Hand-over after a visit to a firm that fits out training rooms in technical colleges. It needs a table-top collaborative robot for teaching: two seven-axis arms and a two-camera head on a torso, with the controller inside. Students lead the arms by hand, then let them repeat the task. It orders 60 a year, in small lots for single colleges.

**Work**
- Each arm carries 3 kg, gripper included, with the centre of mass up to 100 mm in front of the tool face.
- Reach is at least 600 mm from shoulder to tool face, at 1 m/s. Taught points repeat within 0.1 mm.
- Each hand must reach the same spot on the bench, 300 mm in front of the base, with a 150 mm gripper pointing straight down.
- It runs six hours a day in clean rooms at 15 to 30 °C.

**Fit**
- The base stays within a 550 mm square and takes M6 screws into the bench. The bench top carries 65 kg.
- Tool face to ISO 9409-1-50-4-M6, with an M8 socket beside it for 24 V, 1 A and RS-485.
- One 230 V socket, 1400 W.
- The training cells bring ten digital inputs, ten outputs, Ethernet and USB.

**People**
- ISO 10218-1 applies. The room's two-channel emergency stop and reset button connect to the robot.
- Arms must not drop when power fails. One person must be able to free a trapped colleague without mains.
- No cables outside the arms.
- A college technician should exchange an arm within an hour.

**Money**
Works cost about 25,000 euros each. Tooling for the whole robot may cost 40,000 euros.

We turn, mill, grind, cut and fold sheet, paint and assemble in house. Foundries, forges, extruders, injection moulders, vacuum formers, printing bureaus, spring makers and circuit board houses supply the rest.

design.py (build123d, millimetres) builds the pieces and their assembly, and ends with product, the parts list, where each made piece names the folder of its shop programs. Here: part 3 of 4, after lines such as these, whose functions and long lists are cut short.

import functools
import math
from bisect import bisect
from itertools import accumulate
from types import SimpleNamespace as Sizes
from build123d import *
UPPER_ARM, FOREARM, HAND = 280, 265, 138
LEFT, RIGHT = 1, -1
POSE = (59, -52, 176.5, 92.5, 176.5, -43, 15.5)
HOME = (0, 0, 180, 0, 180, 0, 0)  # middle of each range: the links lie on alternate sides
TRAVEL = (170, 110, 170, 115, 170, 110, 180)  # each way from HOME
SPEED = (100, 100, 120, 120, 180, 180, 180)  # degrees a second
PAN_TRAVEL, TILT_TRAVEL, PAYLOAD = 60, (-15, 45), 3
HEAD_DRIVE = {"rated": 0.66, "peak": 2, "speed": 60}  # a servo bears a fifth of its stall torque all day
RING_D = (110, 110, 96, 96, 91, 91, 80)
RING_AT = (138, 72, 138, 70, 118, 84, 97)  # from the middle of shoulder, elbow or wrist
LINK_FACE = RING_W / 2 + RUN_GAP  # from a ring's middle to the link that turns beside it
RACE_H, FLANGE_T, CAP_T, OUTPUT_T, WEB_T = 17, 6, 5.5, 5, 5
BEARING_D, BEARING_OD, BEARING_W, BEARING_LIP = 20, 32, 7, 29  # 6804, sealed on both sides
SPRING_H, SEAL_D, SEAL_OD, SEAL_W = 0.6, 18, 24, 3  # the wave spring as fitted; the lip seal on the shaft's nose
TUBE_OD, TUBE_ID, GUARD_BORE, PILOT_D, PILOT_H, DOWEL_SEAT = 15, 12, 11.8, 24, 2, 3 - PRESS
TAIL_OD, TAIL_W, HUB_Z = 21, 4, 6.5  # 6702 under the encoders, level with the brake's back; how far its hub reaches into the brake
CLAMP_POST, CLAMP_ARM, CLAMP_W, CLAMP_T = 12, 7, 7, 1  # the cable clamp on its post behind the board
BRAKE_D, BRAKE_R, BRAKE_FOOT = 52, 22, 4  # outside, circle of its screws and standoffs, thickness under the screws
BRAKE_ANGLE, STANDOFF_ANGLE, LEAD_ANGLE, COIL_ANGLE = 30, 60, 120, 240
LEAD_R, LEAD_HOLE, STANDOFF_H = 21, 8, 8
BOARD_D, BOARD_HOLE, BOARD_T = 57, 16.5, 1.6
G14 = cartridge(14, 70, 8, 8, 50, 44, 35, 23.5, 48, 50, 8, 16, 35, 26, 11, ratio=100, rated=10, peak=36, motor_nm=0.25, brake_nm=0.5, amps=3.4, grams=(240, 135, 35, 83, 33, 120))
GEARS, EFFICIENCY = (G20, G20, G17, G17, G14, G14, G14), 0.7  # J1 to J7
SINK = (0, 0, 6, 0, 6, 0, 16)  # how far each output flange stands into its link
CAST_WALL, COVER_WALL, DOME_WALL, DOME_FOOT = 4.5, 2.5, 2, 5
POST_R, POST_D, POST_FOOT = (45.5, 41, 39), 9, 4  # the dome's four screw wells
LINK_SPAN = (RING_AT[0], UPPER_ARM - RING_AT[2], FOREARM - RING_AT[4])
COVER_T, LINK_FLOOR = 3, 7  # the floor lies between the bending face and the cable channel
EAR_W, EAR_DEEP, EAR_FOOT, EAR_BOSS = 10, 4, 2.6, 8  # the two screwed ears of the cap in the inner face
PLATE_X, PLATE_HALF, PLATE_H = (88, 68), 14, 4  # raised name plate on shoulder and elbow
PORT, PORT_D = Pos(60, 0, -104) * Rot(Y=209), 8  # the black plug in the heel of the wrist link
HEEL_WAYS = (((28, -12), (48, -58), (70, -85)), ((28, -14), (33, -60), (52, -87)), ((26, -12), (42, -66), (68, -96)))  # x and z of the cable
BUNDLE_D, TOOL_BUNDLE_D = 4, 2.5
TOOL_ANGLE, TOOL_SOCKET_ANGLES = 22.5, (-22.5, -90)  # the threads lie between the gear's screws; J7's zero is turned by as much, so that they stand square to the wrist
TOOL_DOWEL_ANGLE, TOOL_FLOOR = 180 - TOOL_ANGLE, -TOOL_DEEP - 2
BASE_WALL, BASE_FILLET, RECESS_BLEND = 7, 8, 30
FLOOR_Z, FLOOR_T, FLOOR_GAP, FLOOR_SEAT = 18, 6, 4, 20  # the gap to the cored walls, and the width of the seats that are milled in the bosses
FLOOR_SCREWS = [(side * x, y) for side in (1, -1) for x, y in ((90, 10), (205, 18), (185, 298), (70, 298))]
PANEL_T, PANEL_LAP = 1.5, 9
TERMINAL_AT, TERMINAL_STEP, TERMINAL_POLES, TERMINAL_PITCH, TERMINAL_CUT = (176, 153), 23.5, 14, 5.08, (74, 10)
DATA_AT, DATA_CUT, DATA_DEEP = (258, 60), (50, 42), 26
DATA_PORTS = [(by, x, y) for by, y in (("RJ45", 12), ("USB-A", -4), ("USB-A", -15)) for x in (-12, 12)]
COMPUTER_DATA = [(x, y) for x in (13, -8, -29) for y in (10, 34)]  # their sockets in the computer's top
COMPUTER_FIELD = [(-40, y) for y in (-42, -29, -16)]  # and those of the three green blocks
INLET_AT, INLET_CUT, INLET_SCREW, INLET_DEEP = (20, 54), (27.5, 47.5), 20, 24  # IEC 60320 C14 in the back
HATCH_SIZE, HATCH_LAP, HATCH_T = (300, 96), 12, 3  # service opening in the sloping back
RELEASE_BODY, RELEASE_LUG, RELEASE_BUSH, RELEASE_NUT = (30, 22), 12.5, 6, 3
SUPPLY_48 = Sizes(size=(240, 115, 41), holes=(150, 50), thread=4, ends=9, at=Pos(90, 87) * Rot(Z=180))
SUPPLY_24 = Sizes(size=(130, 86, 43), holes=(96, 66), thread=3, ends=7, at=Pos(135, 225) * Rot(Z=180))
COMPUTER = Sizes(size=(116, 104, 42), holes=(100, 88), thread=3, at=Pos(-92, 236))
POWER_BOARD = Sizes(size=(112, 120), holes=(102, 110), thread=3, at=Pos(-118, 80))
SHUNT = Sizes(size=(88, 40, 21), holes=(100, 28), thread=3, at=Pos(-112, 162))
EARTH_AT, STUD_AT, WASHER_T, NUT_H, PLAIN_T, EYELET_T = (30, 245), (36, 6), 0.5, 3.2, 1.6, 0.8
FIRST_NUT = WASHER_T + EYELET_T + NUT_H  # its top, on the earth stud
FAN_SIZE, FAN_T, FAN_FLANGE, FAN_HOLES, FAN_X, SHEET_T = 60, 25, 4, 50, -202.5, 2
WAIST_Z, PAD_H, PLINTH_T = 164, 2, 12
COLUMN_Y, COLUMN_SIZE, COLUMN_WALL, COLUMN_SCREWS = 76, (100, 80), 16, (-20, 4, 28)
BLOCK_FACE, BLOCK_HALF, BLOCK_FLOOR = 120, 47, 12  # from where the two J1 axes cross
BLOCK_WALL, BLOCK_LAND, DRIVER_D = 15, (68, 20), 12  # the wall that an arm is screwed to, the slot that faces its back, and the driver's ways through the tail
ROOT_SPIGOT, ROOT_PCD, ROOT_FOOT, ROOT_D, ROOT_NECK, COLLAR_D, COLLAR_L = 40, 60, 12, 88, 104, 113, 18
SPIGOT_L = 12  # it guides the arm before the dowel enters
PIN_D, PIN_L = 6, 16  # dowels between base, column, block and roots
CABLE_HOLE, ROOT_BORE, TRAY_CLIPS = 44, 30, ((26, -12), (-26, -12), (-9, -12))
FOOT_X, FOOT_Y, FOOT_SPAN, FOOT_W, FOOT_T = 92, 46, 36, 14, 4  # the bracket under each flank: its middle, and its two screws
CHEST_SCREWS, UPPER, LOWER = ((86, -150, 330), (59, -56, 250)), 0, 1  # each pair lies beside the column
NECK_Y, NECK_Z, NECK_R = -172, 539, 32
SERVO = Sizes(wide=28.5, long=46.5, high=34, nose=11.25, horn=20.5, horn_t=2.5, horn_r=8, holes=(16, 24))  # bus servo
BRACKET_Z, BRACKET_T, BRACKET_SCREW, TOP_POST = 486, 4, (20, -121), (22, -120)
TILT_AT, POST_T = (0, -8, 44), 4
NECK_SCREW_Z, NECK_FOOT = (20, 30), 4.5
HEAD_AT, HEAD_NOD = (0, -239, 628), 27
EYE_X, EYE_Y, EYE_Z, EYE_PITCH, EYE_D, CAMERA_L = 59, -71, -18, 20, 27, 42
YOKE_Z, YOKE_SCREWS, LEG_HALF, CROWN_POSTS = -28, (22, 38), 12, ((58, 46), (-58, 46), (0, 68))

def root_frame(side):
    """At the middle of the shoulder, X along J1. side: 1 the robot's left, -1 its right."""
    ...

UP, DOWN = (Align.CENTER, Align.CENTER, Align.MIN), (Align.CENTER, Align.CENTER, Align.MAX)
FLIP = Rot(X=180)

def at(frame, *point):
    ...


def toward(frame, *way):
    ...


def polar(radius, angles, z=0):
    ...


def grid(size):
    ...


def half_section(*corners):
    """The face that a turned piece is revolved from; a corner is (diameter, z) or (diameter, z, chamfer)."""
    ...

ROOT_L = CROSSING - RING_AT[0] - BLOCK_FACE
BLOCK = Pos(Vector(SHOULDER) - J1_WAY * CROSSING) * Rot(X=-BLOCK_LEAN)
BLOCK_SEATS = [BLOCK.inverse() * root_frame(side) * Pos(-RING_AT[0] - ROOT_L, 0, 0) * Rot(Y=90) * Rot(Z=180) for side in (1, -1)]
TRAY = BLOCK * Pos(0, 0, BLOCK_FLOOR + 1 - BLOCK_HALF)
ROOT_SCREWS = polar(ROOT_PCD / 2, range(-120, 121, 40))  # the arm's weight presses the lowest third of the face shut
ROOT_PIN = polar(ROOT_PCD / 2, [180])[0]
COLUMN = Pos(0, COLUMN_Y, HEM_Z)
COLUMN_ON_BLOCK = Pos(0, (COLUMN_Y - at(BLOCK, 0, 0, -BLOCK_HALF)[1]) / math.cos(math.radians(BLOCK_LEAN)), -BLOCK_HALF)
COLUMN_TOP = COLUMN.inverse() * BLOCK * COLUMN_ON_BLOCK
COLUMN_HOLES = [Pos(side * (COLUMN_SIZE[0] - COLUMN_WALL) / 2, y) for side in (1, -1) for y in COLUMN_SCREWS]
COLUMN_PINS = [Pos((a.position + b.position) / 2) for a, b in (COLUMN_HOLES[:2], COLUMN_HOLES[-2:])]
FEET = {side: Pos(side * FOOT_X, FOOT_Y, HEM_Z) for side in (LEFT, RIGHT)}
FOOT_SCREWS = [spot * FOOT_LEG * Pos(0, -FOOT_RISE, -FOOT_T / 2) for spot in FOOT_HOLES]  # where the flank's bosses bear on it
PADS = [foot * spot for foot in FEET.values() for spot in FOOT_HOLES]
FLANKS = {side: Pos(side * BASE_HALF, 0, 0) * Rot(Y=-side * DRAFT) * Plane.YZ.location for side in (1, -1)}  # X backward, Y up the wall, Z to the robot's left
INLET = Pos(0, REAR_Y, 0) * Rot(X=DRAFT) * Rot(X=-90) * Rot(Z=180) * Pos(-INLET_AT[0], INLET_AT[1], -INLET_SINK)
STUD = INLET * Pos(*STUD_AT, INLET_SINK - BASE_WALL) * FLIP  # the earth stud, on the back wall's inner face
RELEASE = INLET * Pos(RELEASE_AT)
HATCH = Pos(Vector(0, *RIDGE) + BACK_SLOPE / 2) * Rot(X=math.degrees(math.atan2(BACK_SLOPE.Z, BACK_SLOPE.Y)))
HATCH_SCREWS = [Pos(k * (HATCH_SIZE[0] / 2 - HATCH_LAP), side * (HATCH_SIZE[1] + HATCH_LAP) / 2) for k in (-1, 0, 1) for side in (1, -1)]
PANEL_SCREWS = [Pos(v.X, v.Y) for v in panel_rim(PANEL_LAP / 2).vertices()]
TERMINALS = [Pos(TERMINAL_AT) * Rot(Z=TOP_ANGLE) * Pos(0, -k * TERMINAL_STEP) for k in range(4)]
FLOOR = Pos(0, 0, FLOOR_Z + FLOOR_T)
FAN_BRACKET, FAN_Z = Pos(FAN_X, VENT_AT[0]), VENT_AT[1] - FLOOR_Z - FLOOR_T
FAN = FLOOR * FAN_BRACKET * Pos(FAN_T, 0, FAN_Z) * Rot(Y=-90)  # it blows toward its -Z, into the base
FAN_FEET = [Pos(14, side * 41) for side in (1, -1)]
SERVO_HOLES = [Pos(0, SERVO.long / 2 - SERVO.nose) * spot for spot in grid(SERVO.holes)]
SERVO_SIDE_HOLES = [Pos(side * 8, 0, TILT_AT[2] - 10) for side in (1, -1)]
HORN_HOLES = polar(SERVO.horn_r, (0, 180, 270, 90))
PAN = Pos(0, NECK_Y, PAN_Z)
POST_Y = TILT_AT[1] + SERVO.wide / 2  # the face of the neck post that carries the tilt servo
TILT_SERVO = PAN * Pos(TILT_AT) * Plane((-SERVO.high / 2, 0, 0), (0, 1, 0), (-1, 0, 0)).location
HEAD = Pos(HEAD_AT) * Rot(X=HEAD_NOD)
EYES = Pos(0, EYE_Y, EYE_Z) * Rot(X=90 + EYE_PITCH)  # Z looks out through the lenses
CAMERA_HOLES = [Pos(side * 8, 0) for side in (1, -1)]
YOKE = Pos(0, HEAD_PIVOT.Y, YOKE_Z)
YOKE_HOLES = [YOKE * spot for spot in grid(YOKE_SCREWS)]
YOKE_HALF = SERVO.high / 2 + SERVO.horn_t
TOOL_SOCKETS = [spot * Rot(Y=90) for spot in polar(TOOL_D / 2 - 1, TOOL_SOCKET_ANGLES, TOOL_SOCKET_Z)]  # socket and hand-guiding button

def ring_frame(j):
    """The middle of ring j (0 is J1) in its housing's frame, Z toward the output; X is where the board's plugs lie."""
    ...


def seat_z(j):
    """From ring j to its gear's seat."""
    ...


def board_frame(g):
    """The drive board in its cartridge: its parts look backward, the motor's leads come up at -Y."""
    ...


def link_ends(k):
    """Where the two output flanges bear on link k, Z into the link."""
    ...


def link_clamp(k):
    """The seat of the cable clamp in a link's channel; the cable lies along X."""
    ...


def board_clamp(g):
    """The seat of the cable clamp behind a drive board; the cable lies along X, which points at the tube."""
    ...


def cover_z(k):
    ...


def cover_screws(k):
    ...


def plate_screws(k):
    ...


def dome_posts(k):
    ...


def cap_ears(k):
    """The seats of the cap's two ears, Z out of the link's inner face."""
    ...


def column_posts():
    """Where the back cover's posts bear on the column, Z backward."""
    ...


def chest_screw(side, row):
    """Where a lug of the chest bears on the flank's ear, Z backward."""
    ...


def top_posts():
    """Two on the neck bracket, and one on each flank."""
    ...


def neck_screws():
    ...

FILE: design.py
def make_fan():
    with BuildPart() as fan:
        with BuildSketch(Plane.XY, Plane.XY.offset(FAN_T - FAN_FLANGE)):
            RectangleRounded(FAN_SIZE, FAN_SIZE, 4)
            with Locations(*grid((FAN_HOLES, FAN_HOLES))):
                Circle(4.3 / 2, mode=Mode.SUBTRACT)
        extrude(amount=FAN_FLANGE)
        Cylinder(FAN_SIZE / 2 - 0.3, FAN_T, align=UP)
        Hole(FAN_SIZE / 2 - 1.5)
        Cylinder(31 / 2, FAN_T - 1, align=UP)
        with PolarLocations(22, 3):
            Box(14, 3, 3, align=UP)
        with Locations(*polar(20.5, range(0, 357, 51), FAN_T / 2 + 1)):
            Box(13, 1, 17, rotation=(35, 0, 0))
    return fan.part


# ================================================================ Standard parts
def make_screw(kind, d, length):
    """ISO 4762 cap, ISO 10642 countersunk or pan-head tapping screw."""
    head, key = {2: (3.8, 1.5), 2.2: (4.2, 1.5), 2.5: (4.5, 2), 2.9: (5.5, 2), 3: (5.5, 2.5), 4: (7, 3), 4.2: (8, 3), 5: (8.5, 4), 6: (10, 5), 8: (13, 6)}[d]
    top, outline = {"ISO4762": (d, [(d, -length, 0.12 * d), (d, 0), (head, 0), (head, d, 0.1 * d)]),
                    "ISO10642": (0, [(d, -length, 0.12 * d), (d, -0.62 * d), (2.24 * d, 0)]),
                    "TAPPING": (0.8 * d, [(0.2 * d, -length), (d, 0.8 * d - length), (d, 0), (head, 0), (head, 0.8 * d, 0.3 * d)])}[kind]
    with BuildPart() as screw:
        revolve(half_section((0, -length), *outline, (0, top)), Axis.Z)
        with BuildSketch(Plane.XY.offset(top)):
            RegularPolygon(key / 2 if top else d / 3, 6, major_radius=False)
        extrude(amount=-0.5 * d, mode=Mode.SUBTRACT)
    return screw.part


def make_lock_washer(d):
    with BuildPart() as washer:
        with BuildSketch():
            Circle(d)
            Circle(d / 2 + 0.15, mode=Mode.SUBTRACT)
            with PolarLocations(d, 8):
                Rectangle(d / 2, d / 4, mode=Mode.SUBTRACT)
        extrude(amount=WASHER_T)
    return washer.part


def make_plain_washer():
    with BuildPart() as washer:
        Cylinder(16 / 2, PLAIN_T, align=UP)
        Hole(8.4 / 2)
    return washer.part


def make_nut(d, flats, high):
    with BuildPart() as nut:
        with BuildSketch():
            RegularPolygon(flats / 2, 6, major_radius=False)
        extrude(amount=high)
        Hole(d / 2)
    return nut.part


def make_dowel(d, length):
    with BuildPart() as dowel:
        revolve(half_section((0, 0), (d, 0, d / 10), (d, length, d / 10), (0, length)), Axis.Z)
    return dowel.part


def make_standoff(high):
    with BuildPart() as standoff:
        with BuildSketch():
            RegularPolygon(5.5 / 2, 6, major_radius=False, rotation=30)
        extrude(amount=high)
        Cylinder(3 / 2, 6, align=DOWN)
        with Locations((0, 0, high)):
            Hole(3 / 2, 6)
    return standoff.part


# ================================================================ Where every copy stands, and in which order it is fitted
PLACES, BODIES, JOINS, JOINTS, COUPLES, DRIVES, TOOLS, HARNESSES = {}, {"body": []}, [], [], [], [], [], []
LIMBS, SIDES = ("Shoulder", "Elbow", "Wrist"), {LEFT: "left", RIGHT: "right"}
RISE, DROP = (0, 0, 1), (0, 0, -1)


def copy(piece, place, body="body"):
    PLACES.setdefault(piece, []).append(place)
    BODIES.setdefault(body, []).append(name := f"{piece}-{len(PLACES[piece])}")
    return name


def step(steps, names, frame, way=RISE, travel=40):
    steps.append({"put": names, "from": toward(frame, *way), "travel": travel} if any("put" in s for s in steps) else {"put": names})


def fit(steps, piece, place, body="body", way=RISE, travel=40, **joins):
    """One copy, which comes from way (in its own frame); joins: how=the other copy."""
    name = copy(piece, place, body)
    step(steps, [name], place, way, travel)
    JOINS.extend([name, other, how] for how, other in joins.items())
    return name


def fit_all(steps, piece, places, body="body", travel=40):
    """Screws or standoffs that go in side by side."""
    names = [copy(piece, place, body) for place in places]
    step(steps, names, places[0], RISE, travel)
    return names


def fit_group(steps, name, built, frame, way=RISE, travel=100):
    steps.append({"group": name, "steps": built})
    step(steps, ["@" + name], frame, way, travel)


def fit_bearing(steps, kind, place, inner_body, outer_body, way):
    rings = [copy(f"{kind} inner ring", place, inner_body), copy(f"{kind} outer ring", place, outer_body)]
    step(steps, rings, place, way)
    return rings


def fit_clamp(steps, place, body, d=BUNDLE_D, screw="Cap screw M3x6"):
    """The clamp is sprung round a harness that lies there already, and screwed down. Returns the hold that it gives."""
    clamp = fit(steps, f"Cable clamp {d}", place, body, travel=15)
    shut = fit(steps, screw, place * Pos(0, 0, 2 * CLAMP_T), body, travel=15)
    return {"by": clamp, "after": shut, "at": at(place, 0, CLAMP_ARM, d / 2 + CLAMP_T), "along": toward(place, 1, 0, 0)}


def fit_board_clamp(steps, drive, d=BUNDLE_D):
    drive.clamp = fit_clamp(steps, drive.seat * board_clamp(drive.g), drive.fixed, d)


def fit_pins(steps, places, holder):
    for place in places:
        fit(steps, "Frame dowel", place * Pos(0, 0, -PIN_L / 2), press=holder)


def fit_cartridge(outer, joint, j, ring, holder, fixed, driven, angle):
    """Builds joint j's cartridge aside, screws it into holder and adds the blue ring."""
    g, seat, spin, steps, shaft_steps, hub_steps, flange_steps, board_steps = GEARS[j], ring * Pos(0, 0, seat_z(j)), joint + " rotor", [], [], [], [], []
    on, turned = lambda z: seat * Pos(0, 0, z), seat * Rot(Z=angle)
    housing = fit(steps, f"Motor housing {g.size}", seat, fixed)
    stator = fit(steps, f"Stator {g.size}", on(g.motor_z), fixed, glue=housing)
    shaft = fit(shaft_steps, f"Motor shaft {g.size}", seat, spin)
    rotor = fit(shaft_steps, f"Rotor {g.size}", on(g.motor_z), spin, DROP, 50, glue=shaft)
    front, _ = fit_bearing(shaft_steps, "Bearing", on(-CAP_T - SPRING_H), spin, fixed, RISE)
    rear, _ = fit_bearing(steps, "Bearing", on(g.bearing_z), spin, fixed, DROP)
    fit_group(steps, joint + " shaft", shaft_steps, seat, RISE, 60)  # a mandrel guides it, and backs the rear bearing's inner ring
    fit(steps, "Wave spring", on(BEARING_W - CAP_T), fixed)
    fit(steps, f"End cap {g.size}", seat, fixed)
    gear = [copy(f"Gear ring {g.size}", seat, fixed), copy(f"Gear output {g.size}", turned, driven), copy(f"Wave generator {g.size}", seat, spin)]
    step(steps, gear, seat)
    fit(steps, "Retaining ring", on(g.high - 4), spin, travel=15, snap=shaft)
    fit_all(steps, "Cap screw M3x22", [seat * spot for spot in polar(g.pcd / 2, g.short, RACE_H)], fixed)
    brake = [copy(f"Brake {g.brake}", on(g.back_z), fixed), copy(f"Brake disc {g.brake}", on(g.back_z), spin)]
    step(steps, brake, seat, DROP)
    fit_all(steps, "Cap screw M3x10", [seat * spot * FLIP for spot in polar(BRAKE_R, range(BRAKE_ANGLE, 360, 120), g.back_z - BRAKE_FOOT)], fixed)
    hub = fit(hub_steps, "Encoder hub", on(g.brake_z), spin)
    _, tail = fit_bearing(hub_steps, "Tube bearing", on(g.brake_z - TAIL_W / 2), driven, spin, DROP)
    fit(hub_steps, "Motor encoder ring", on(g.brake_z), spin, DROP, glue=hub)
    fit_group(steps, joint + " hub", hub_steps, seat, DROP, 30)
    JOINS.extend([[tail, hub, "press"], *([seated, shaft, "press"] for seated in (front, rear, gear[2], hub))])
    flange = fit(flange_steps, f"Output flange {g.size}", turned, driven)
    fit(flange_steps, "Shaft seal", on(g.high - PILOT_H), driven, DROP, press=flange)
    tube = fit(flange_steps, f"Cable tube {g.size}", seat, driven, DROP, glue=flange)  # in a fixture that holds it square
    fit(flange_steps, "Dowel", turned * polar(g.dowel_r, g.dowel, g.face_z - 3.5)[0], driven, press=flange)
    if j < 6:
        fit(flange_steps, "Cable funnel", on(g.face_z + PILOT_H) * FLIP, driven, DROP, press=tube)
    fit_group(steps, joint + " output", flange_steps, seat)
    fit_all(steps, "Cap screw M3x8", [turned * spot for spot in polar(g.out_pcd / 2, g.out_short, g.face_z - 3.2)], driven)
    fit(steps, "Output encoder ring", on(g.brake_z), driven, DROP, press=tube)  # up to the tube's shoulder
    posts = polar(BRAKE_R, range(STANDOFF_ANGLE, 360, 120))
    fit_all(steps, "Standoff", [on(g.brake_z) * spot * FLIP for spot in posts], fixed)
    board = fit(board_steps, "Drive board", seat * board_frame(g), fixed)
    fit(board_steps, "Encoder reader", seat * board_frame(g), fixed, DROP, solder=board)
    fit_group(steps, joint + " board", board_steps, seat, DROP, 30)
    fit_all(steps, "Cap screw M3x6", [on(g.board_z - BOARD_T) * spot * FLIP for spot in posts[1:]], fixed)
    fit(steps, "Clamp post", on(g.board_z - BOARD_T) * posts[0] * FLIP, fixed)
    guard = fit(steps, "Guard ring", on(g.tube_z), driven, DROP, press=tube)
    drive = Sizes(joint=joint, g=g, seat=seat, fixed=fixed, stator=stator, brake=brake[0], board=board, done=guard)
    if j in (0, 2, 4):  # the next link's harness is threaded and plugged on the bare cartridge
        fit_board_clamp(steps, drive)
    fit_group(outer, joint + " cartridge", steps, seat, RISE, 110)
    fit_all(outer, "Cap screw M3x30", [seat * spot for spot in polar(g.pcd / 2, g.long, RACE_H)], fixed, 50)
    fit(outer, f"Ring {RING_D[j]}", ring, fixed, glue=holder)
    JOINTS.append({"name": spin, "type": "hinge", "on": fixed, "moves": spin, "at": at(seat, 0, 0, 0), "axis": toward(seat, *RISE)})
    COUPLES.append({"follows": spin, "drive": joint, "ratio": g.ratio + 1, "between": [gear[2], gear[1]], "unit": True})  # the flexspline is held
    DRIVES.append({"joint": joint, "by": [stator, rotor], "rated": g.rated, "peak": g.peak, "speed": SPEED[j], "brake": True})
    return drive


def hinge(joint, side, j, parent, child, frame):
    middle = side * (HOME[j] - POSE[j])
    JOINTS.append({"name": joint, "type": "hinge", "on": parent, "moves": child, "at": at(frame * ring_frame(j), 0, 0, 0), "axis": toward(frame, *(RISE if j % 2 else (1, 0, 0))),
                   "range": [middle - TRAVEL[j], middle + TRAVEL[j]]})

def fit_arm(outer, side):
    """Builds an arm on the bench, from its root outward, and screws it whole to the shoulder block."""
    arm, frame, parent, steps = SIDES[side], root_frame(side), "body", []
    joints, links = [f"{arm} J{j + 1}" for j in range(7)], [*(f"{arm} {limb.lower()} link" for limb in LIMBS), f"{arm} tool flange"]
    root, foot = fit(steps, "Root", frame * ring_frame(0)), frame * ring_frame(0) * Pos(0, 0, -ROOT_L)
    hinge(joints[0], side, 0, parent, links[0], frame)
    drives, spans, covers = [fit_cartridge(steps, joints[0], 0, frame * ring_frame(0), root, parent, links[0], side * POSE[0])], [], [{"put": []}]
    for k, limb in enumerate(LIMBS):
        bend, roll, body, built = 2 * k + 1, 2 * k + 2, f"{arm} {limb.lower()}", []
        frame = frame * Pos((0, UPPER_ARM, FOREARM)[k], 0, 0) * Rot(X=side * POSE[2 * k])
        place = frame * Pos(-LINK_SPAN[k], 0, 0)
        frame = frame * Rot(Z=side * POSE[bend])
        screws = [[place * end * spot for spot in polar(g.out_pcd / 2, g.out_long, WEB_T)] for end, g in zip(link_ends(k), GEARS[2 * k:])]
        link = fit(steps, f"{limb} link", place, links[k], (1, 0, 0), 20)
        laid = fit_all(steps, "Cap screw M3x16", screws[0], links[k], 70)[-1]  # now the harness is led down the open heel and along the channel
        clamp = fit_clamp(steps, place * link_clamp(k), links[k], screw="Cap screw M3x8")
        fit(steps, f"{limb} link cap", place, links[k], (1, 0, 0), 20)
        fit_all(steps, "Countersunk screw M3x8", [place * spot * Pos(0, 0, EAR_FOOT) for spot in cap_ears(k)], links[k], 20)
        housing = fit(built, f"{limb} housing", frame, body)
        hinge(joints[bend], side, bend, links[k], body, frame)
        hinge(joints[roll], side, roll, body, links[k + 1], frame)
        drives += [fit_cartridge(built, joints[j], j, frame * ring_frame(j), housing, body, driven, side * POSE[j] + TOOL_ANGLE * (j == 6)) for j, driven in ((bend, links[k]), (roll, links[k + 1]))]
        if roll == 6:
            tool = frame * ring_frame(6) * Pos(0, 0, HAND - RING_AT[6]) * Rot(Z=side * POSE[6] + TOOL_ANGLE)
            flange = fit(fitted := [], "Tool flange", tool, links[3])
            sockets = [fit(fitted, piece, tool * spot, links[3]) for piece, spot in zip(("Tool socket", "Teach button"), TOOL_SOCKETS)]
            grip = fit(fitted, "Cable grip", drives[6].seat * Pos(0, 0, G14.face_z + PILOT_H) * FLIP, links[3], press=flange)
            fit_group(built, f"{arm} tool", fitted, tool, RISE, 30)  # its leads go ahead of it through J7's open bore
            fit_all(built, "Cap screw M3x16", [tool * spot for spot in polar(G14.out_pcd / 2, G14.out_long, RING_AT[6] + LINK_FACE + SINK[6] + WEB_T - HAND)], links[3])
            fit_board_clamp(built, drives[6], TOOL_BUNDLE_D)
            TOOLS.append({"on": flange, "at": at(tool, 0, 0, 0), "payload_kg": PAYLOAD})
        fit_group(steps, body, built, frame, RISE, 20)  # the harness is drawn up through the bending joint's tube as the housing comes down
        fit_all(steps, "Cap screw M3x16", screws[1], links[k])
        fit_board_clamp(steps, drives[bend])
        fit(covers, f"{limb} link cover", place, links[k], DROP, 20)
        fit_all(covers, "Countersunk screw M3x8", [place * spot * Pos(0, 0, -COVER_T) * FLIP for spot in cover_screws(k)], links[k], 20)
        if k < len(PLATE_X):
            fit(covers, f"{limb} name plate", place * Pos(0, 0, cover_z(k) - COVER_T - PLATE_H - 1), links[k], DROP, 20)
            fit_all(covers, "Tapping screw 2.2x6.5", [place * spot * Pos(0, 0, -1) * FLIP for spot in plate_screws(k)], links[k], 20)
        else:
            fit(covers, "Blanking plug", place * PORT, links[k], travel=20, press=link)
        fit(covers, f"{limb} dome", frame, body, travel=95)
        for spot in dome_posts(k):
            fit(covers, "Cap screw M3x10", frame * spot * Pos(0, 0, DOME_FOOT), body, travel=120)
        spans.append(Sizes(place=place, clamp=clamp, laid=laid, after="@" + body))
    fit_group(outer, f"{arm} arm", steps + covers[1:], foot, RISE, 170)
    mounting = fit_all(outer, "Cap screw M6x25", [foot * Pos(0, 0, -BLOCK_WALL) * spot * FLIP for spot in ROOT_SCREWS], travel=300)
    return Sizes(name=arm, side=side, foot=foot, mounted=mounting[-1], drives=drives, spans=spans, tool=tool, grip=grip, sockets=sockets)


def fit_base(steps):
    flank, built = FLANKS[-1] * Pos(0, 0, -PANEL_T), []
    panel = fit(steps, "Socket panel", flank, way=DROP)
    fit_all(steps, "Lock washer M3", [flank * spot * FLIP for spot in PANEL_SCREWS])  # they bite through the coat and earth the panel
    fit_all(steps, "Cap screw M3x8", [flank * spot * FLIP * Pos(0, 0, WASHER_T) for spot in PANEL_SCREWS])
    for piece, spot in zip(["Terminal block"] * 3 + ["Stop terminal block", "Data sockets"], [*TERMINALS, Pos(DATA_AT)]):
        fit(steps, piece, flank * spot, way=DROP, snap=panel)
    fit(steps, "Rescue switch", RELEASE, way=DROP, travel=20)
    fit(steps, "Switch nut", RELEASE)
    fit(steps, "Mains inlet", INLET)
    fit_all(steps, "Countersunk screw M3x8", [INLET * Pos(side * INLET_SCREW, 0, 3) for side in (1, -1)])
    fit(steps, "Earth stud", STUD * Pos(0, 0, -BASE_WALL) * FLIP)
    for level, eyelets in ((0, 1), (FIRST_NUT, 3)):  # the first nut holds the inlet's earth alone
        fit(steps, "Lock washer M4", STUD * Pos(0, 0, level))
        fit(steps, "Nut M4", STUD * Pos(0, 0, level + WASHER_T + eyelets * EYELET_T))
    under = FLOOR * Pos(0, 0, -FLOOR_T)
    fit(built, "Floor plate", under)
    for piece, unit, screw in (("Drive supply", SUPPLY_48, "Cap screw M4x10"), ("Logic supply", SUPPLY_24, "Cap screw M3x10"), ("Computer", COMPUTER, "Cap screw M3x10")):  # each takes 4 mm of screw
        fit(built, piece, FLOOR * unit.at)
        fit_all(built, screw, [under * unit.at * spot * FLIP for spot in grid(unit.holes)])
    fit_all(built, "Standoff", [FLOOR * POWER_BOARD.at * spot for spot in grid(POWER_BOARD.holes)])
    fit(built, "Power board", FLOOR * POWER_BOARD.at * Pos(0, 0, STANDOFF_H))
    fit_all(built, "Cap screw M3x6", [FLOOR * POWER_BOARD.at * Pos(0, 0, STANDOFF_H + BOARD_T) * spot for spot in grid(POWER_BOARD.holes)])
    fit(built, "Braking resistor", FLOOR * SHUNT.at)
    fit_all(built, "Cap screw M3x8", [FLOOR * SHUNT.at * Pos(0, 0, 2) * spot for spot in grid(SHUNT.holes)[::3]])
    bracket, corners = fit(cooler := [], "Fan bracket", FLOOR * FAN_BRACKET), [FAN * Pos(0, 0, FAN_T) * spot for spot in grid((FAN_HOLES, FAN_HOLES))]
    fit(cooler, "Fan", FAN, way=DROP)
    for spot, turn in zip(corners, (45, -45, 135, -135)):
        fit(cooler, "Nut M4", spot * Pos(0, 0, -FAN_FLANGE - NUT_H) * Rot(Z=turn - 90), way=(0, 1, 0), travel=15)
    fit_all(cooler, "Lock washer M4", [spot * Pos(0, 0, SHEET_T) for spot in corners])
    fit_all(cooler, "Cap screw M4x10", [spot * Pos(0, 0, SHEET_T + WASHER_T) for spot in corners])
    fit(cooler, "Fan duct", FAN * Pos(0, 0, FAN_T + SHEET_T), glue=bracket)
    fit_group(built, "cooler", cooler, FLOOR)
    fit_all(built, "Cap screw M3x8", [FLOOR * FAN_BRACKET * Pos(0, 0, SHEET_T) * spot for spot in FAN_FEET])
    fit(built, "Lock washer M4", FLOOR * Pos(EARTH_AT))
    fit(built, "Earth screw", FLOOR * Pos(*EARTH_AT, WASHER_T + EYELET_T))
    fit_group(steps, "electronics", built, FLOOR, DROP, 120)
    fit_all(steps, "Cap screw M4x12", [under * Pos(spot) * FLIP for spot in FLOOR_SCREWS])


def fit_torso(steps):
    fit_all(steps, "Foot bracket", list(FEET.values()))
    fit_all(steps, "Cap screw M4x12", [spot * Pos(0, 0, FOOT_T) for spot in PADS])
    fit_pins(steps, [COLUMN * spot for spot in COLUMN_PINS], "Base-1")
    column = fit(steps, "Column", COLUMN)
    for piece, under in (("Washer M8", 0), ("Cap screw M8x30", PLAIN_T)):
        fit_all(steps, piece, [COLUMN * Pos(0, 0, -PAD_H - PLINTH_T - under) * spot * FLIP for spot in COLUMN_HOLES])
    fit_pins(steps, [COLUMN * COLUMN_TOP * spot for spot in COLUMN_PINS], column)
    block = fit(steps, "Shoulder block", BLOCK)
    fit_pins(steps, [BLOCK * seat * ROOT_PIN for seat in BLOCK_SEATS], block)
    fit_all(steps, "Cap screw M8x30", [BLOCK * COLUMN_ON_BLOCK * Pos(0, 0, BLOCK_FLOOR) * spot for spot in COLUMN_HOLES], travel=110)
    for x, y in TRAY_CLIPS:
        fit(steps, "Cable clip", TRAY * Pos(x, y) * Rot(Z=-90), glue=block)
    built = []
    fit(built, "Neck bracket", Location())
    pan = [copy("Servo", PAN * Pos(0, 0, -SERVO.horn_t)), copy("Servo horn", PAN, "neck")]
    step(built, pan, PAN)
    fit_all(built, "Cap screw M2.5x8", [Pos(0, NECK_Y, BRACKET_Z) * spot * FLIP for spot in SERVO_HOLES])
    fit_group(steps, "pan drive", built, BLOCK)
    fit_all(steps, "Cap screw M5x16", [BLOCK * Pos(side * BRACKET_SCREW[0], BRACKET_SCREW[1], BLOCK_HALF + BRACKET_T) for side in (1, -1)])
    for side, name in SIDES.items():
        flank = fit(built := [], f"{name.title()} flank", Location())
        fit(built, f"{name.title()} strip", Location(), way=(-side * 0.35, -1, 0.6), travel=150, glue=flank)
        fit_group(steps, f"{name} flank", built, Location(), (side * 0.6, -0.8, 0), 250)
        fit_all(steps, "Tapping screw 4.2x16", [FEET[side] * spot * Pos(0, 0, FOOT_T) for spot in FOOT_SCREWS], travel=300)
    fit(steps, "Top cover", Location(), travel=90)
    for screw, posts in zip(("Cap screw M3x8", "Tapping screw 2.9x13"), (top_posts()[:2], top_posts()[2:])):
        fit_all(steps, screw, [spot * Pos(0, 0, POST_FOOT) for spot in posts], travel=60)
    chest = fit(built := [], "Chest", Location())
    for lug in ("Left lug", "Right lug", "Left lower lug", "Right lower lug"):
        fit(built, lug, Location(), way=(0, 1, 0), glue=chest)
    fit_group(steps, "chest", built, Location(), (0, -1, 0), 250)
    fit_all(steps, "Tapping screw 4.2x16", [chest_screw(side, row) * Pos(0, 0, FOOT_T) for side in SIDES for row in (UPPER, LOWER)], travel=300)
    JOINTS.append({"name": "head pan", "type": "hinge", "on": "body", "moves": "neck", "at": at(PAN, 0, 0, 0), "axis": RISE, "range": [-PAN_TRAVEL, PAN_TRAVEL]})
    DRIVES.append({"joint": "head pan", "by": pan, **HEAD_DRIVE})


def fit_head(steps):
    fit(steps, "Neck post", PAN, "neck")
    fit_all(steps, "Cap screw M2x6", [PAN * Pos(0, 0, POST_T) * spot for spot in HORN_HOLES[:3]], "neck")
    horns = [PAN * Pos(TILT_AT) * Rot(X=HEAD_NOD) * Pos(side * YOKE_HALF, 0) * Rot(Y=side * 90) for side in (-1, 1)]
    tilt = [copy("Servo", TILT_SERVO, "neck"), *(copy("Servo horn", horn, "head") for horn in horns)]  # the second horn idles
    step(steps, tilt, PAN)
    fit_all(steps, "Cap screw M2.5x8", [PAN * Pos(0, POST_Y + POST_T) * spot * Rot(X=-90) for spot in SERVO_SIDE_HOLES], "neck", 15)
    fit(steps, "Neck", PAN, "neck", travel=70)
    fit_all(steps, "Cap screw M3x8", [PAN * spot * Pos(0, 0, NECK_FOOT) for spot in neck_screws()], "neck", 30)
    built = []
    jaw = fit(built, "Jaw", HEAD, "head")
    fit_all(built, "Head leg", [HEAD * YOKE * Rot(Z=turn) for turn in (0, 180)], "head", 100)
    fit(built, "Camera bar", HEAD, "head")
    fit_all(built, "Tapping screw 2.9x13", [HEAD * spot * Pos(0, 0, 2 * SHEET_T) for spot in YOKE_HOLES], "head")
    for side in (1, -1):
        fit(built, "Camera", HEAD * EYES * Pos(side * EYE_X, 0), "head")
        fit_all(built, "Cap screw M2x5", [HEAD * EYES * Pos(side * EYE_X, 0, -CAMERA_L - SHEET_T) * spot * FLIP for spot in CAMERA_HOLES], "head")
    trim = fit(built, "Head trim", HEAD, "head", toward(EYES, *RISE), 90, glue=jaw)
    fit(built, "Face", HEAD, "head", toward(EYES, *RISE), 90, glue=trim)
    fit_group(steps, "head", built, HEAD, RISE, 50)
    for horn in horns:
        fit_all(steps, "Cap screw M2x4", [horn * Pos(0, 0, SHEET_T) * spot for spot in HORN_HOLES], "head", 20)
    fit(steps, "Crown", HEAD, "head")
    fit_all(steps, "Tapping screw 2.9x13", [HEAD * Pos(x, y, -POST_FOOT) * FLIP for x, y in CROWN_POSTS], "head", 45)
    JOINTS.append({"name": "head tilt", "type": "hinge", "on": "neck", "moves": "head", "at": at(PAN, *TILT_AT), "axis": (1, 0, 0), "range": [end - HEAD_NOD for end in TILT_TRAVEL]})
    DRIVES.append({"joint": "head tilt", "by": tilt[:2], **HEAD_DRIVE})


def fit_robot():
    """The order of assembly."""
    steps = []
    fit(steps, "Base", Location())
    fit_torso(steps)
    fit_base(steps)
    fit_head(steps)
    arms = [fit_arm(steps, side) for side in SIDES]
    back = fit(built := [], "Back cover", Location())
    fit(built, "Back bracket", Location(), way=(0, -1, 0), glue=back)
    fit_group(steps, "back", built, Location(), (0, 0.9, 0.44), 200)
    fit_all(steps, "Cap screw M4x12", [spot * Pos(0, 0, POST_FOOT) for spot in column_posts()], travel=140)
    fit(steps, "Hatch", HATCH)
    fit_all(steps, "Cap screw M3x8", [HATCH * Pos(0, 0, HATCH_T) * spot for spot in HATCH_SCREWS])
    wire_robot(arms)
    return steps


# ================================================================ Wiring
POWER_BUS = (("GND", "AWG16 PTFE flex black", 12), ("+48V", "AWG16 PTFE flex red", 10))
SIGNAL_BUS = (("+24V", "AWG24 PTFE flex red", 1.3), ("BRAKE", "AWG24 PTFE flex orange", 1.5), ("CANH", "AWG26 PTFE flex white", 0.1), ("CANL", "AWG26 PTFE flex blue", 0.1))
TOOL_BUS = (("TOOL", "AWG26 PTFE flex brown", 1), ("TOOL_A", "AWG26 PTFE flex white", 0.1), ("GND", "AWG26 PTFE flex blue", 1), ("TOOL_B", "AWG26 PTFE flex black", 0.1))  # pins of IEC 61076-2-104
SERVO_BUS = (("GND", "AWG26 PTFE flex black", 1), ("HEAD", "AWG26 PTFE flex red", 1), ("A", "AWG26 PTFE flex white", 0.1), ("B", "AWG26 PTFE flex blue", 0.1))
USB = (("+5V", "red", 0.2), ("D-", "white", 0.01), ("D+", "green", 0.01), ("GND", "black", 0.2))
INLINE, PARTING = ("XT30", "Micro-Fit 2x2"), {"power": (21, -56, 4), "signal": (38, -52, 5)}  # the plug pairs at which an arm comes off, on the shoulder block's floor
CUT = {"mains": (75, 145, 90, 110, 75, 105, 110, 115), "+48V": (31,), "+24V": (95, 75), "computer": (65,), "fan": (55,), "resistor": (55,), "stop": (150,), "release": (65, 120, 115),  # free lengths
       "DI": (130,), "DO": (115,), "AI": (105,), "data 1": (145,), "data 2": (145,), "data 3": (125,), "data 4": (125,), "data 5": (145,), "data 6": (145,),
       "servos": (405, 255), "tilt": (70, 30), "cameras": (355, 405, 95, 78),
       "motor 20": (36,), "motor 17": (29,), "motor 14": (29,), "brake": (34,), "feed": (365, 55, 65, 36, 36), "power pigtail": (135,), "signal pigtail": (130,),
       "Shoulder link": (275, 190, 60, 65, 60, 65), "Elbow link": (290, 180, 60, 65, 65, 70), "Wrist link": (290, 165, 60, 65, 60, 65),
       "Shoulder power": (75,), "Shoulder signal": (90,), "Elbow power": (65,), "Elbow signal": (75,), "Wrist power": (47,), "Wrist signal": (65,), "tool": (75, 120, 9, 32)}


def plug(board, ref, **more):
    return {"board": board, "ref": ref, **more}


def socket(unit, by, frame, **more):
    """Its wires leave along the frame's Z, its pins run along X."""
    return {"on": unit, "by": by, "at": at(frame, 0, 0, 0), "out": toward(frame, *RISE), "row": toward(frame, 1, 0, 0), **more}


def clipped(clip, **more):
    piece, _, number = clip.rpartition("-")
    frame = PLACES[piece][int(number) - 1]
    return {"by": clip, "at": at(frame, 0, 0, 5), "along": toward(frame, 1, 0, 0), **more}


def one_to_one(cores):
    return [[net, f"a.{pin}", f"b.{pin}", wire, amps] for pin, (net, wire, amps) in enumerate(cores, 1)]


def lay(name, cut, after, a, way, b, cover=None, **conductors):
    """A harness from end a to end b; way: the points and holds between them."""
    lengths, holds = iter(CUT[cut]), {}
    run = ["a", next(lengths)]
    for item in way:
        if isinstance(item, dict):
            holds[hold := f"hold {len(holds) + 1}"] = item
            run += [hold, next(lengths)]
        else:
            run.append(item)
    HARNESSES.append({"name": name, "after": after, "ends": {"a": a, "b": b}, "holds": holds, "runs": [{"via": [*run, "b"], "cover": cover} if cover else [*run, "b"]], **conductors})


def wire_cartridge(drive):
    g, seat = drive.g, drive.seat
    amps = round(g.amps * g.rated / (g.motor_nm * (g.ratio + 1) * EFFICIENCY), 1)  # at the joint's rated torque
    phases, coil = (seat * Rot(Z=angle) for angle in (LEAD_ANGLE, COIL_ANGLE))
    lay(f"{drive.joint} motor", f"motor {g.size}", drive.done, socket(drive.stator, "lead", phases * Pos(g.lead_r, 0, g.wall_z + 1) * Rot(Z=-90) * FLIP, pitch=2.1), [],
        plug(drive.board, "J3", out=toward(seat, *RISE)), "shrink", wires=one_to_one((net, f"AWG20 silicone {colour}", amps) for net, colour in zip("UVW", ("red", "white", "black"))))
    lay(f"{drive.joint} brake", "brake", drive.done, socket(drive.brake, "lead", coil * Pos(24.5, 0, g.brake_z) * Rot(Z=90) * FLIP, pitch=1.25),
        [at(coil, 26.5, 0, g.board_z - 1), at(coil, 23, 0, g.board_z - 14)], plug(drive.board, "J4"), wires=one_to_one((net, "AWG28 PTFE blue", 0.1) for net in ("AUX", "COIL")))


def through(drive):
    """Along a cartridge's tube, from behind the board to before the output flange."""
    return [at(drive.seat, 0, 0, z) for z in (drive.g.tube_z - 3, drive.g.face_z + PILOT_H)]


def bus_plugs(board, refs, **more):
    """The arm bus parts at a power plug and a signal plug, each small enough to pass a joint's bore."""
    return [plug(board, ref, **more) for ref in refs]


def drive_plugs(drive, pair, **more):
    return bus_plugs(drive.board, (("J1", "J6"), ("J2", "J7"))[pair], keyed="either socket serves", **more)


def bus_wires(renamed={}):
    return [[renamed.get(net, net), f"{kind} a.{pin}", f"{kind} b.{pin}", wire, amps] for kind, cores in (("power", POWER_BUS), ("signal", SIGNAL_BUS)) for pin, (net, wire, amps) in enumerate(cores, 1)]


def lay_bus(name, cut, after, a, before, way, behind, b, renamed={}):
    """A length of the arm bus from the plugs a to the plugs b. way: from its first hold to its last; before and behind: the points between these and the plugs."""
    lengths, holds, trunk_run = iter(CUT[cut]), {}, []
    for item in way:
        if isinstance(item, dict):
            holds[hold := f"hold {len(holds) + 1}"] = item
            trunk_run += [hold] if item is way[-1] else [hold, next(lengths)]
        else:
            trunk_run.append(item)
    ends = dict(zip(("power a", "signal a", "power b", "signal b"), a + b))
    tails = [[end, next(lengths), *before, "hold 1"] if end.endswith("a") else [hold, next(lengths), *behind, end] for end in ends]
    HARNESSES.append({"name": name, "after": after, "ends": ends, "holds": holds, "runs": [{"via": trunk_run, "cover": "twisted"}, *tails], "wires": bus_wires(renamed)})


def to_clamp(drive):
    """The slack between a drive board's plugs and its clamp."""
    return [at(drive.seat, x, y, drive.g.board_z - back) for x, y, back in ((27, 15, 27), (19, 31, 19))]


def wire_arm(arm):
    first, last, number = arm.drives[0], arm.drives[6], list(SIDES).index(arm.side) + 1
    for drive in arm.drives:
        wire_cartridge(drive)
    nets = {net: f"{source}{number}>{net}" for source, net in (("ARM", "+48V"), ("AUX", "+24V"), ("BRAKE", "BRAKE"), ("CANH", "CANH"), ("CANL", "CANL"))}
    # An arm comes with two pigtails, which are plugged to its feed in the shoulder block once it is screwed on.
    parting = {kind: TRAY * Pos(arm.side * x, y, z) * Rot(X=-90) for kind, (x, y, z) in PARTING.items()}
    feed = [socket("Shoulder block-1", by, spot, mates=f"{arm.name} {kind} pigtail.a", after=arm.mounted, keyed="labelled left and right") for (kind, spot), by in zip(parting.items(), INLINE)]
    lay_bus(f"{arm.name} arm feed", "feed", "Mains inlet-1", bus_plugs("Power board-1", (f"J{3 + number}", f"J{8 + number}"), keyed="labelled left and right"), [],
            [{"at": (-60, COLUMN_Y - arm.side * 6, 100), "along": (1, 0, 0)}, *up_the_column(arm.side * 13, -4), clipped(f"Cable clip-{number}")], [], feed, nets)
    for (kind, spot), by, cores, end, x in zip(parting.items(), INLINE, (POWER_BUS, SIGNAL_BUS), drive_plugs(first, 0), (4, -4)):
        lay(f"{arm.name} {kind} pigtail", f"{kind} pigtail", first.done, socket("Shoulder block-1", by, spot * FLIP, mates=f"{arm.name} arm feed.{kind} b", after=arm.mounted, keyed="labelled left and right"),
            [at(arm.foot, x, 0, -SPIGOT_L), at(arm.foot, x, 0, ROOT_FOOT)], end, "twisted", wires=one_to_one(cores))
    for k, (limb, span) in enumerate(zip(LIMBS, arm.spans)):
        roll, bend, ahead = arm.drives[2 * k:2 * k + 3]
        heel = [at(span.place, x, 0, z) for x, z in HEEL_WAYS[k]]
        lay_bus(f"{arm.name} {limb.lower()} link", f"{limb} link", span.laid, drive_plugs(roll, 1, after=roll.done), to_clamp(roll),
                [roll.clamp, *through(roll), *heel, span.clamp, *through(bend)[::-1], bend.clamp], to_clamp(bend)[::-1], drive_plugs(bend, 1, after=span.after))
        for kind, cores, a, b in zip(("power", "signal"), (POWER_BUS, SIGNAL_BUS), drive_plugs(bend, 0), drive_plugs(ahead, 0, after=ahead.done)):
            lay(f"{arm.name} {limb.lower()} {kind} jumper", f"{limb} {kind}", span.after, a, [], b, "twisted", wires=one_to_one(cores))
    ends = {end: socket(unit, "lead", arm.tool * spot * Pos(0, 0, -7) * FLIP, pitch=1.2) for end, unit, spot in zip(("socket", "button"), arm.sockets, TOOL_SOCKETS)}
    fork, cut = arm.tool * Rot(Z=sum(TOOL_SOCKET_ANGLES) / 2) * Pos(3, 0, TOOL_FLOOR - 3), CUT["tool"]
    holds = {"clamp": last.clamp, "grip": {"by": arm.grip, "after": arm.grip, "at": at(last.seat, 0, 0, last.g.face_z), "along": toward(last.seat, *RISE)}, "fork": {"at": at(fork, 0, 0, 0), "along": toward(fork, 0.9, 0, 0.4)}}
    # The leads of socket and button get their housing on the bench, once both sit in the flange; then the slit grip goes round them, and the housing passes J7's open bore.
    HARNESSES.append({"name": f"{arm.name} tool", "after": arm.sockets[-1], "ends": {"board": plug(last.board, "J5", fitted_in_place=True, after=f"@{arm.name} tool"), **ends}, "holds": holds,
                      "runs": [["board", cut[0], *to_clamp(last), "clamp", cut[1], through(last)[0], "grip", cut[2], "fork", cut[3], "socket"], ["fork", cut[3], "button"]],
                      "wires": [*([net, f"board.{pin}", f"socket.{pin}", wire, amps] for pin, (net, wire, amps) in enumerate(TOOL_BUS, 1)),
                                *([net, f"board.{4 + pin}", f"button.{pin}", "AWG28 PTFE flex grey", 0.01] for pin, net in enumerate(("TEACH", "GND"), 1))]})


def up_the_column(x, y):
    return [at(COLUMN, x, y, -25), at(COLUMN, x, y, 60), at(BLOCK * COLUMN_ON_BLOCK, x, y, BLOCK_FLOOR)]


def computer_port(by, x, y):
    return socket("Computer-1", by, FLOOR * COMPUTER.at * Pos(x, y, COMPUTER.size[2]), keyed="labelled")


def computer_front(by, x, z):
    return socket("Computer-1", by, FLOOR * COMPUTER.at * Pos(x, -COMPUTER.size[1] / 2, z) * Rot(X=90), keyed="labelled")


def wire_head():
    pan = [PAN * Pos(side * 7, SERVO.long - SERVO.nose, -18) * Rot(X=-90) * Rot(Z=90) for side in (-1, 1)]
    lay("head servos", "servos", "Neck-1", plug("Power board-1", "J11"), [(-45, 100, 95), *up_the_column(0, -8), {"by": "tape", "on": "Shoulder block-1", "at": at(TRAY, 8, -12, 1.5), "along": toward(TRAY, 0, -1, 0)}, at(BLOCK, 8, -70, 30)],
        socket("Servo-1", "JST EH 4", pan[0], keyed="either socket serves", after="@pan drive"), "twisted", wires=one_to_one(SERVO_BUS))
    lay("tilt servo", "tilt", "Servo-2", socket("Servo-1", "JST EH 4", pan[1], keyed="either socket serves", after="@pan drive"),
        [at(PAN, 20, 38, -18), at(PAN, 22, 14, -14), {"tie": "Neck post-1", "at": at(PAN, 15.2, POST_Y + POST_T / 2, 10), "along": RISE}, at(PAN, 22, 4, 22)],
        socket("Servo-2", "JST EH 4", PAN * Pos(SERVO.high / 2, TILT_AT[1] + 3, 16) * Rot(Y=90) * Rot(Z=90)), wires=one_to_one(SERVO_BUS))
    ends, cut = {}, CUT["cameras"]
    for number, (side, name) in enumerate(SIDES.items(), 1):
        ends[name] = socket(f"Camera-{number}", "JST GH 4", HEAD * EYES * Pos(side * (EYE_X - 12), 0, 5 - CAMERA_L) * Rot(Y=-side * 90) * Rot(Z=90), keyed="labelled left and right")
        ends[f"{name} port"] = computer_front("USB-A", 16 + side * 10, 30)
    holds = {"foot": {"at": (-55, 105, 105), "along": (0.6, -0.6, 0.5)}, "clip": clipped("Cable clip-3"),
             "top": {"tie": "Camera bar-1", "after": "Camera-2", "at": at(HEAD, 0, 2, YOKE_Z - 0.6), "along": toward(HEAD, 0, -1, 0)}}
    neck = [at(PAN, *spot) for spot in ((-12, 60, -8), (-10, 22, 3), (-9, 15, 25), (-3, 11, 52))]
    HARNESSES.append({"name": "cameras", "after": "@head", "ends": ends, "holds": holds,
                      "runs": [["foot", cut[0], *up_the_column(-4, 8), "clip", cut[1], at(BLOCK, -14, -70, 35), *neck, at(HEAD, 0, 40, -43), at(HEAD, 0, 18, -34), "top"],
                               *([f"{name} port", cut[2], "foot"] for name in SIDES.values()), *(["top", cut[3], name] for name in SIDES.values())],
                      "cables": [{"kind": "4x0.05 screened robot cable", "d": 2.3, "from": f"{name} port", "to": name,
                                  "cores": [[net, str(pin), str(pin), colour, amps] for pin, (net, colour, amps) in enumerate(USB, 1)]} for name in SIDES.values()]})


def wire_base():
    def terminals(name, unit, y):
        return socket(name, "ferrule", FLOOR * unit.at * Pos(unit.size[0] / 2 - 2, y * 9.5, 12) * Rot(Y=90) * Rot(Z=90), pitch=9.5)

    def lug(screw, frame):
        return {"on": screw, "by": "ring M4", "at": at(frame, 0, 0, WASHER_T), "out": toward(frame, 0, -1, 0), "row": toward(frame, *RISE)}

    def taped(x, y, *along):
        return {"by": "tape", "on": "Floor plate-1", "at": at(FLOOR, x, y, 2), "along": (*along, 0)}

    built, closed, board, flank = "Earth screw-1", "@electronics", "Power board-1", FLANKS[-1] * Pos(0, 0, -PANEL_T)
    mains = [(net, f"1 mm2 600 V {colour}") for net, colour in (("L", "brown"), ("N", "blue"), ("PE", "green-yellow"))]
    ends = {"inlet": socket("Mains inlet-1", "spade 4.8", INLET * Pos(0, 0, -INLET_DEEP) * FLIP, pitch=8), "drives": terminals("Drive supply-1", SUPPLY_48, -3), "logic": terminals("Logic supply-1", SUPPLY_24, -2)}
    bonds = {"floor": 1, "drives": 3, "logic": 3}  # each has its own lead from the stud
    ends |= {"earth": lug("Earth stud-1", STUD), "floor": lug("Earth screw-1", FLOOR * Pos(EARTH_AT))}
    ends |= {f"{end} bond": lug("Earth stud-1", STUD * Pos(0, 0, FIRST_NUT + k * EYELET_T) * Rot(Z=48 * k - 25)) for k, end in enumerate(bonds)}
    HARNESSES.append({"name": "mains", "after": closed, "ends": ends, "holds": {"fork": {"at": (10, 215, 85), "along": (0, 1, 0)}},
                      "runs": [[end, length, "fork"] for end, length in zip(ends, CUT["mains"])],
                      "wires": [["PE", "inlet.3", "earth.1", mains[2][1]], *(["PE", f"{end} bond.1", f"{end}.{pin}", mains[2][1]] for end, pin in bonds.items()),
                                *([net, f"inlet.{pin}", f"{supply}.{pin}", wire, amps] for supply, amps in (("drives", 4.8), ("logic", 1.3)) for pin, (net, wire) in enumerate(mains[:2], 1))]})
    for rail, name, unit, way, ref, wire, amps in (("+48V", "Drive supply-1", SUPPLY_48, [], "J1", "AWG12 silicone", 21), ("+24V", "Logic supply-1", SUPPLY_24, [taped(-15, 168, -0.9, -0.4)], "J2", "AWG16 silicone", 10.4)):
        lay(f"{rail} feed", rail, built, terminals(name, unit, unit.ends / 2 - 1), way, plug(board, ref), wires=one_to_one(((rail, f"{wire} red", amps), ("GND", f"{wire} black", amps))))
    buses = [(net, f"AWG24 {colour}", 0.1) for net, colour in zip("CANH1 CANL1 CANH2 CANL2 A B".split(), ("white", "blue") * 3)]
    signals = [(net, "AWG26 grey", 0.1) for net in "COOL WATCH READY PERMIT RESET FREED JOINT1 LIVE JOINT2 JOINT4".split()]
    lay("computer", "computer", built, plug(board, "J6"), [], computer_front("JST PHD 18", -26, 32), wires=one_to_one([*signals, ("GND", "AWG22 black", 2.6), ("LOGIC", "AWG22 red", 2.6), *buses]))
    lay("fan", "fan", built, socket("Fan-1", "lead", FAN * Pos(15, -FAN_SIZE / 2, FAN_FLANGE / 2) * Rot(X=90), pitch=1.4), [], plug(board, "J7"), wires=one_to_one((("FAN", "AWG26 red", 0.1), ("GND", "AWG26 black", 0.1))))
    lay("braking resistor", "resistor", built, socket("Braking resistor-1", "lead", FLOOR * SHUNT.at * Pos(-SHUNT.size[0] / 2, 0, 13) * Rot(Y=-90) * Rot(Z=90), pitch=4), [], plug(board, "J8"),
        wires=one_to_one((net, "AWG18 silicone white", amps) for net, amps in (("DUMP", 3.5), ("CLAMP", 3.5), ("LOOP", 0.1), ("COOL", 0.1))))
    lay("rescue switch", "release", closed, socket("Rescue switch-1", "lead", RELEASE * Pos(RELEASE_BODY[0] / 2, 0, -RELEASE_BODY[1]) * Rot(Y=90) * Rot(Z=90), pitch=1.5),
        [taped(30, 285, -1, 0), taped(-26, 200, 0, -1)], plug(board, "J12"),
        wires=one_to_one([("RESCUE", "AWG24 red", 0.8), ("FREE", "AWG24 orange", 0.8), *((net, "AWG26 grey", 0.1) for net in ("JOINT1", "JOINT2", "JOINT4", "PICK")), ("GND", "AWG26 black", 0.1)]))
    lay("stop", "stop", closed, socket("Stop terminal block-1", "pluggable 5.08 8", flank * TERMINALS[3] * Pos(-3 * TERMINAL_PITCH, 0, 11)), [], plug(board, "J3"),
        wires=one_to_one([*((net, "AWG22 orange", 0.1) for net in ("READY", "STOP1", "GND", "STOP2", "LOOP", "RESET")), ("BATTERY", "AWG22 red", 3), ("GND", "AWG22 black", 3)]))
    poles = {kind: [f"{kind}{n}" for n in range(1, TERMINAL_POLES - 1)] for kind in ("DI", "DO")} | {"AI": [f"AI{n}{leg}" for n in range(1, TERMINAL_POLES // 2) for leg in "+-"]}
    for k, (kind, nets) in enumerate(poles.items()):  # each green block begins with the field supply and its return
        lay(f"{kind} terminals", kind, closed, socket(f"Terminal block-{k + 1}", f"pluggable {TERMINAL_PITCH} {TERMINAL_POLES}", flank * TERMINALS[k] * Pos(0, 0, 11), keyed="coding pins"), [],
            computer_port("JST PHD 14", *COMPUTER_FIELD[k]), "braid", wires=one_to_one([("FIELD24V", "AWG24 PTFE red", 1), ("FIELD0V", "AWG24 PTFE black", 1), *((net, "AWG24 PTFE grey", 0.1) for net in nets)]))
    for number, ((by, x, y), port) in enumerate(zip(DATA_PORTS, COMPUTER_DATA), 1):  # a patch lead for each coupler
        kind, size = ("Cat6 slim", 3.6) if by == "RJ45" else ("USB cable", 3.5)
        arch = [at(FLOOR * COMPUTER.at, (port[0] - COMPUTER.size[0] / 2) / 2 - 4, port[1], 92 + y / 2)]
        lay(f"data socket {number}", f"data {number}", closed, socket("Data sockets-1", by, flank * Pos(DATA_AT) * Pos(x, y, DATA_DEEP), keyed="labelled"), arch, computer_port(by, *port),
            cables=[{"kind": kind, "d": size, "from": "a", "to": "b", "amps": 0.5}])


def wire_robot(arms):
    wire_base()
    wire_head()
    for arm in arms:
        wire_arm(arm)


# ================================================================ Pieces
def threads(spots, d, deep, pitch=None):
    """Tapped holes that run from each spot along its -Z."""
    return [{"male": False, "d": d, "pitch": pitch or {2: 0.4, 2.5: 0.45, 3: 0.5, 4: 0.7}[d], "from": at(spot, 0, 0, 0), "to": at(spot, 0, 0, -deep)} for spot in spots]
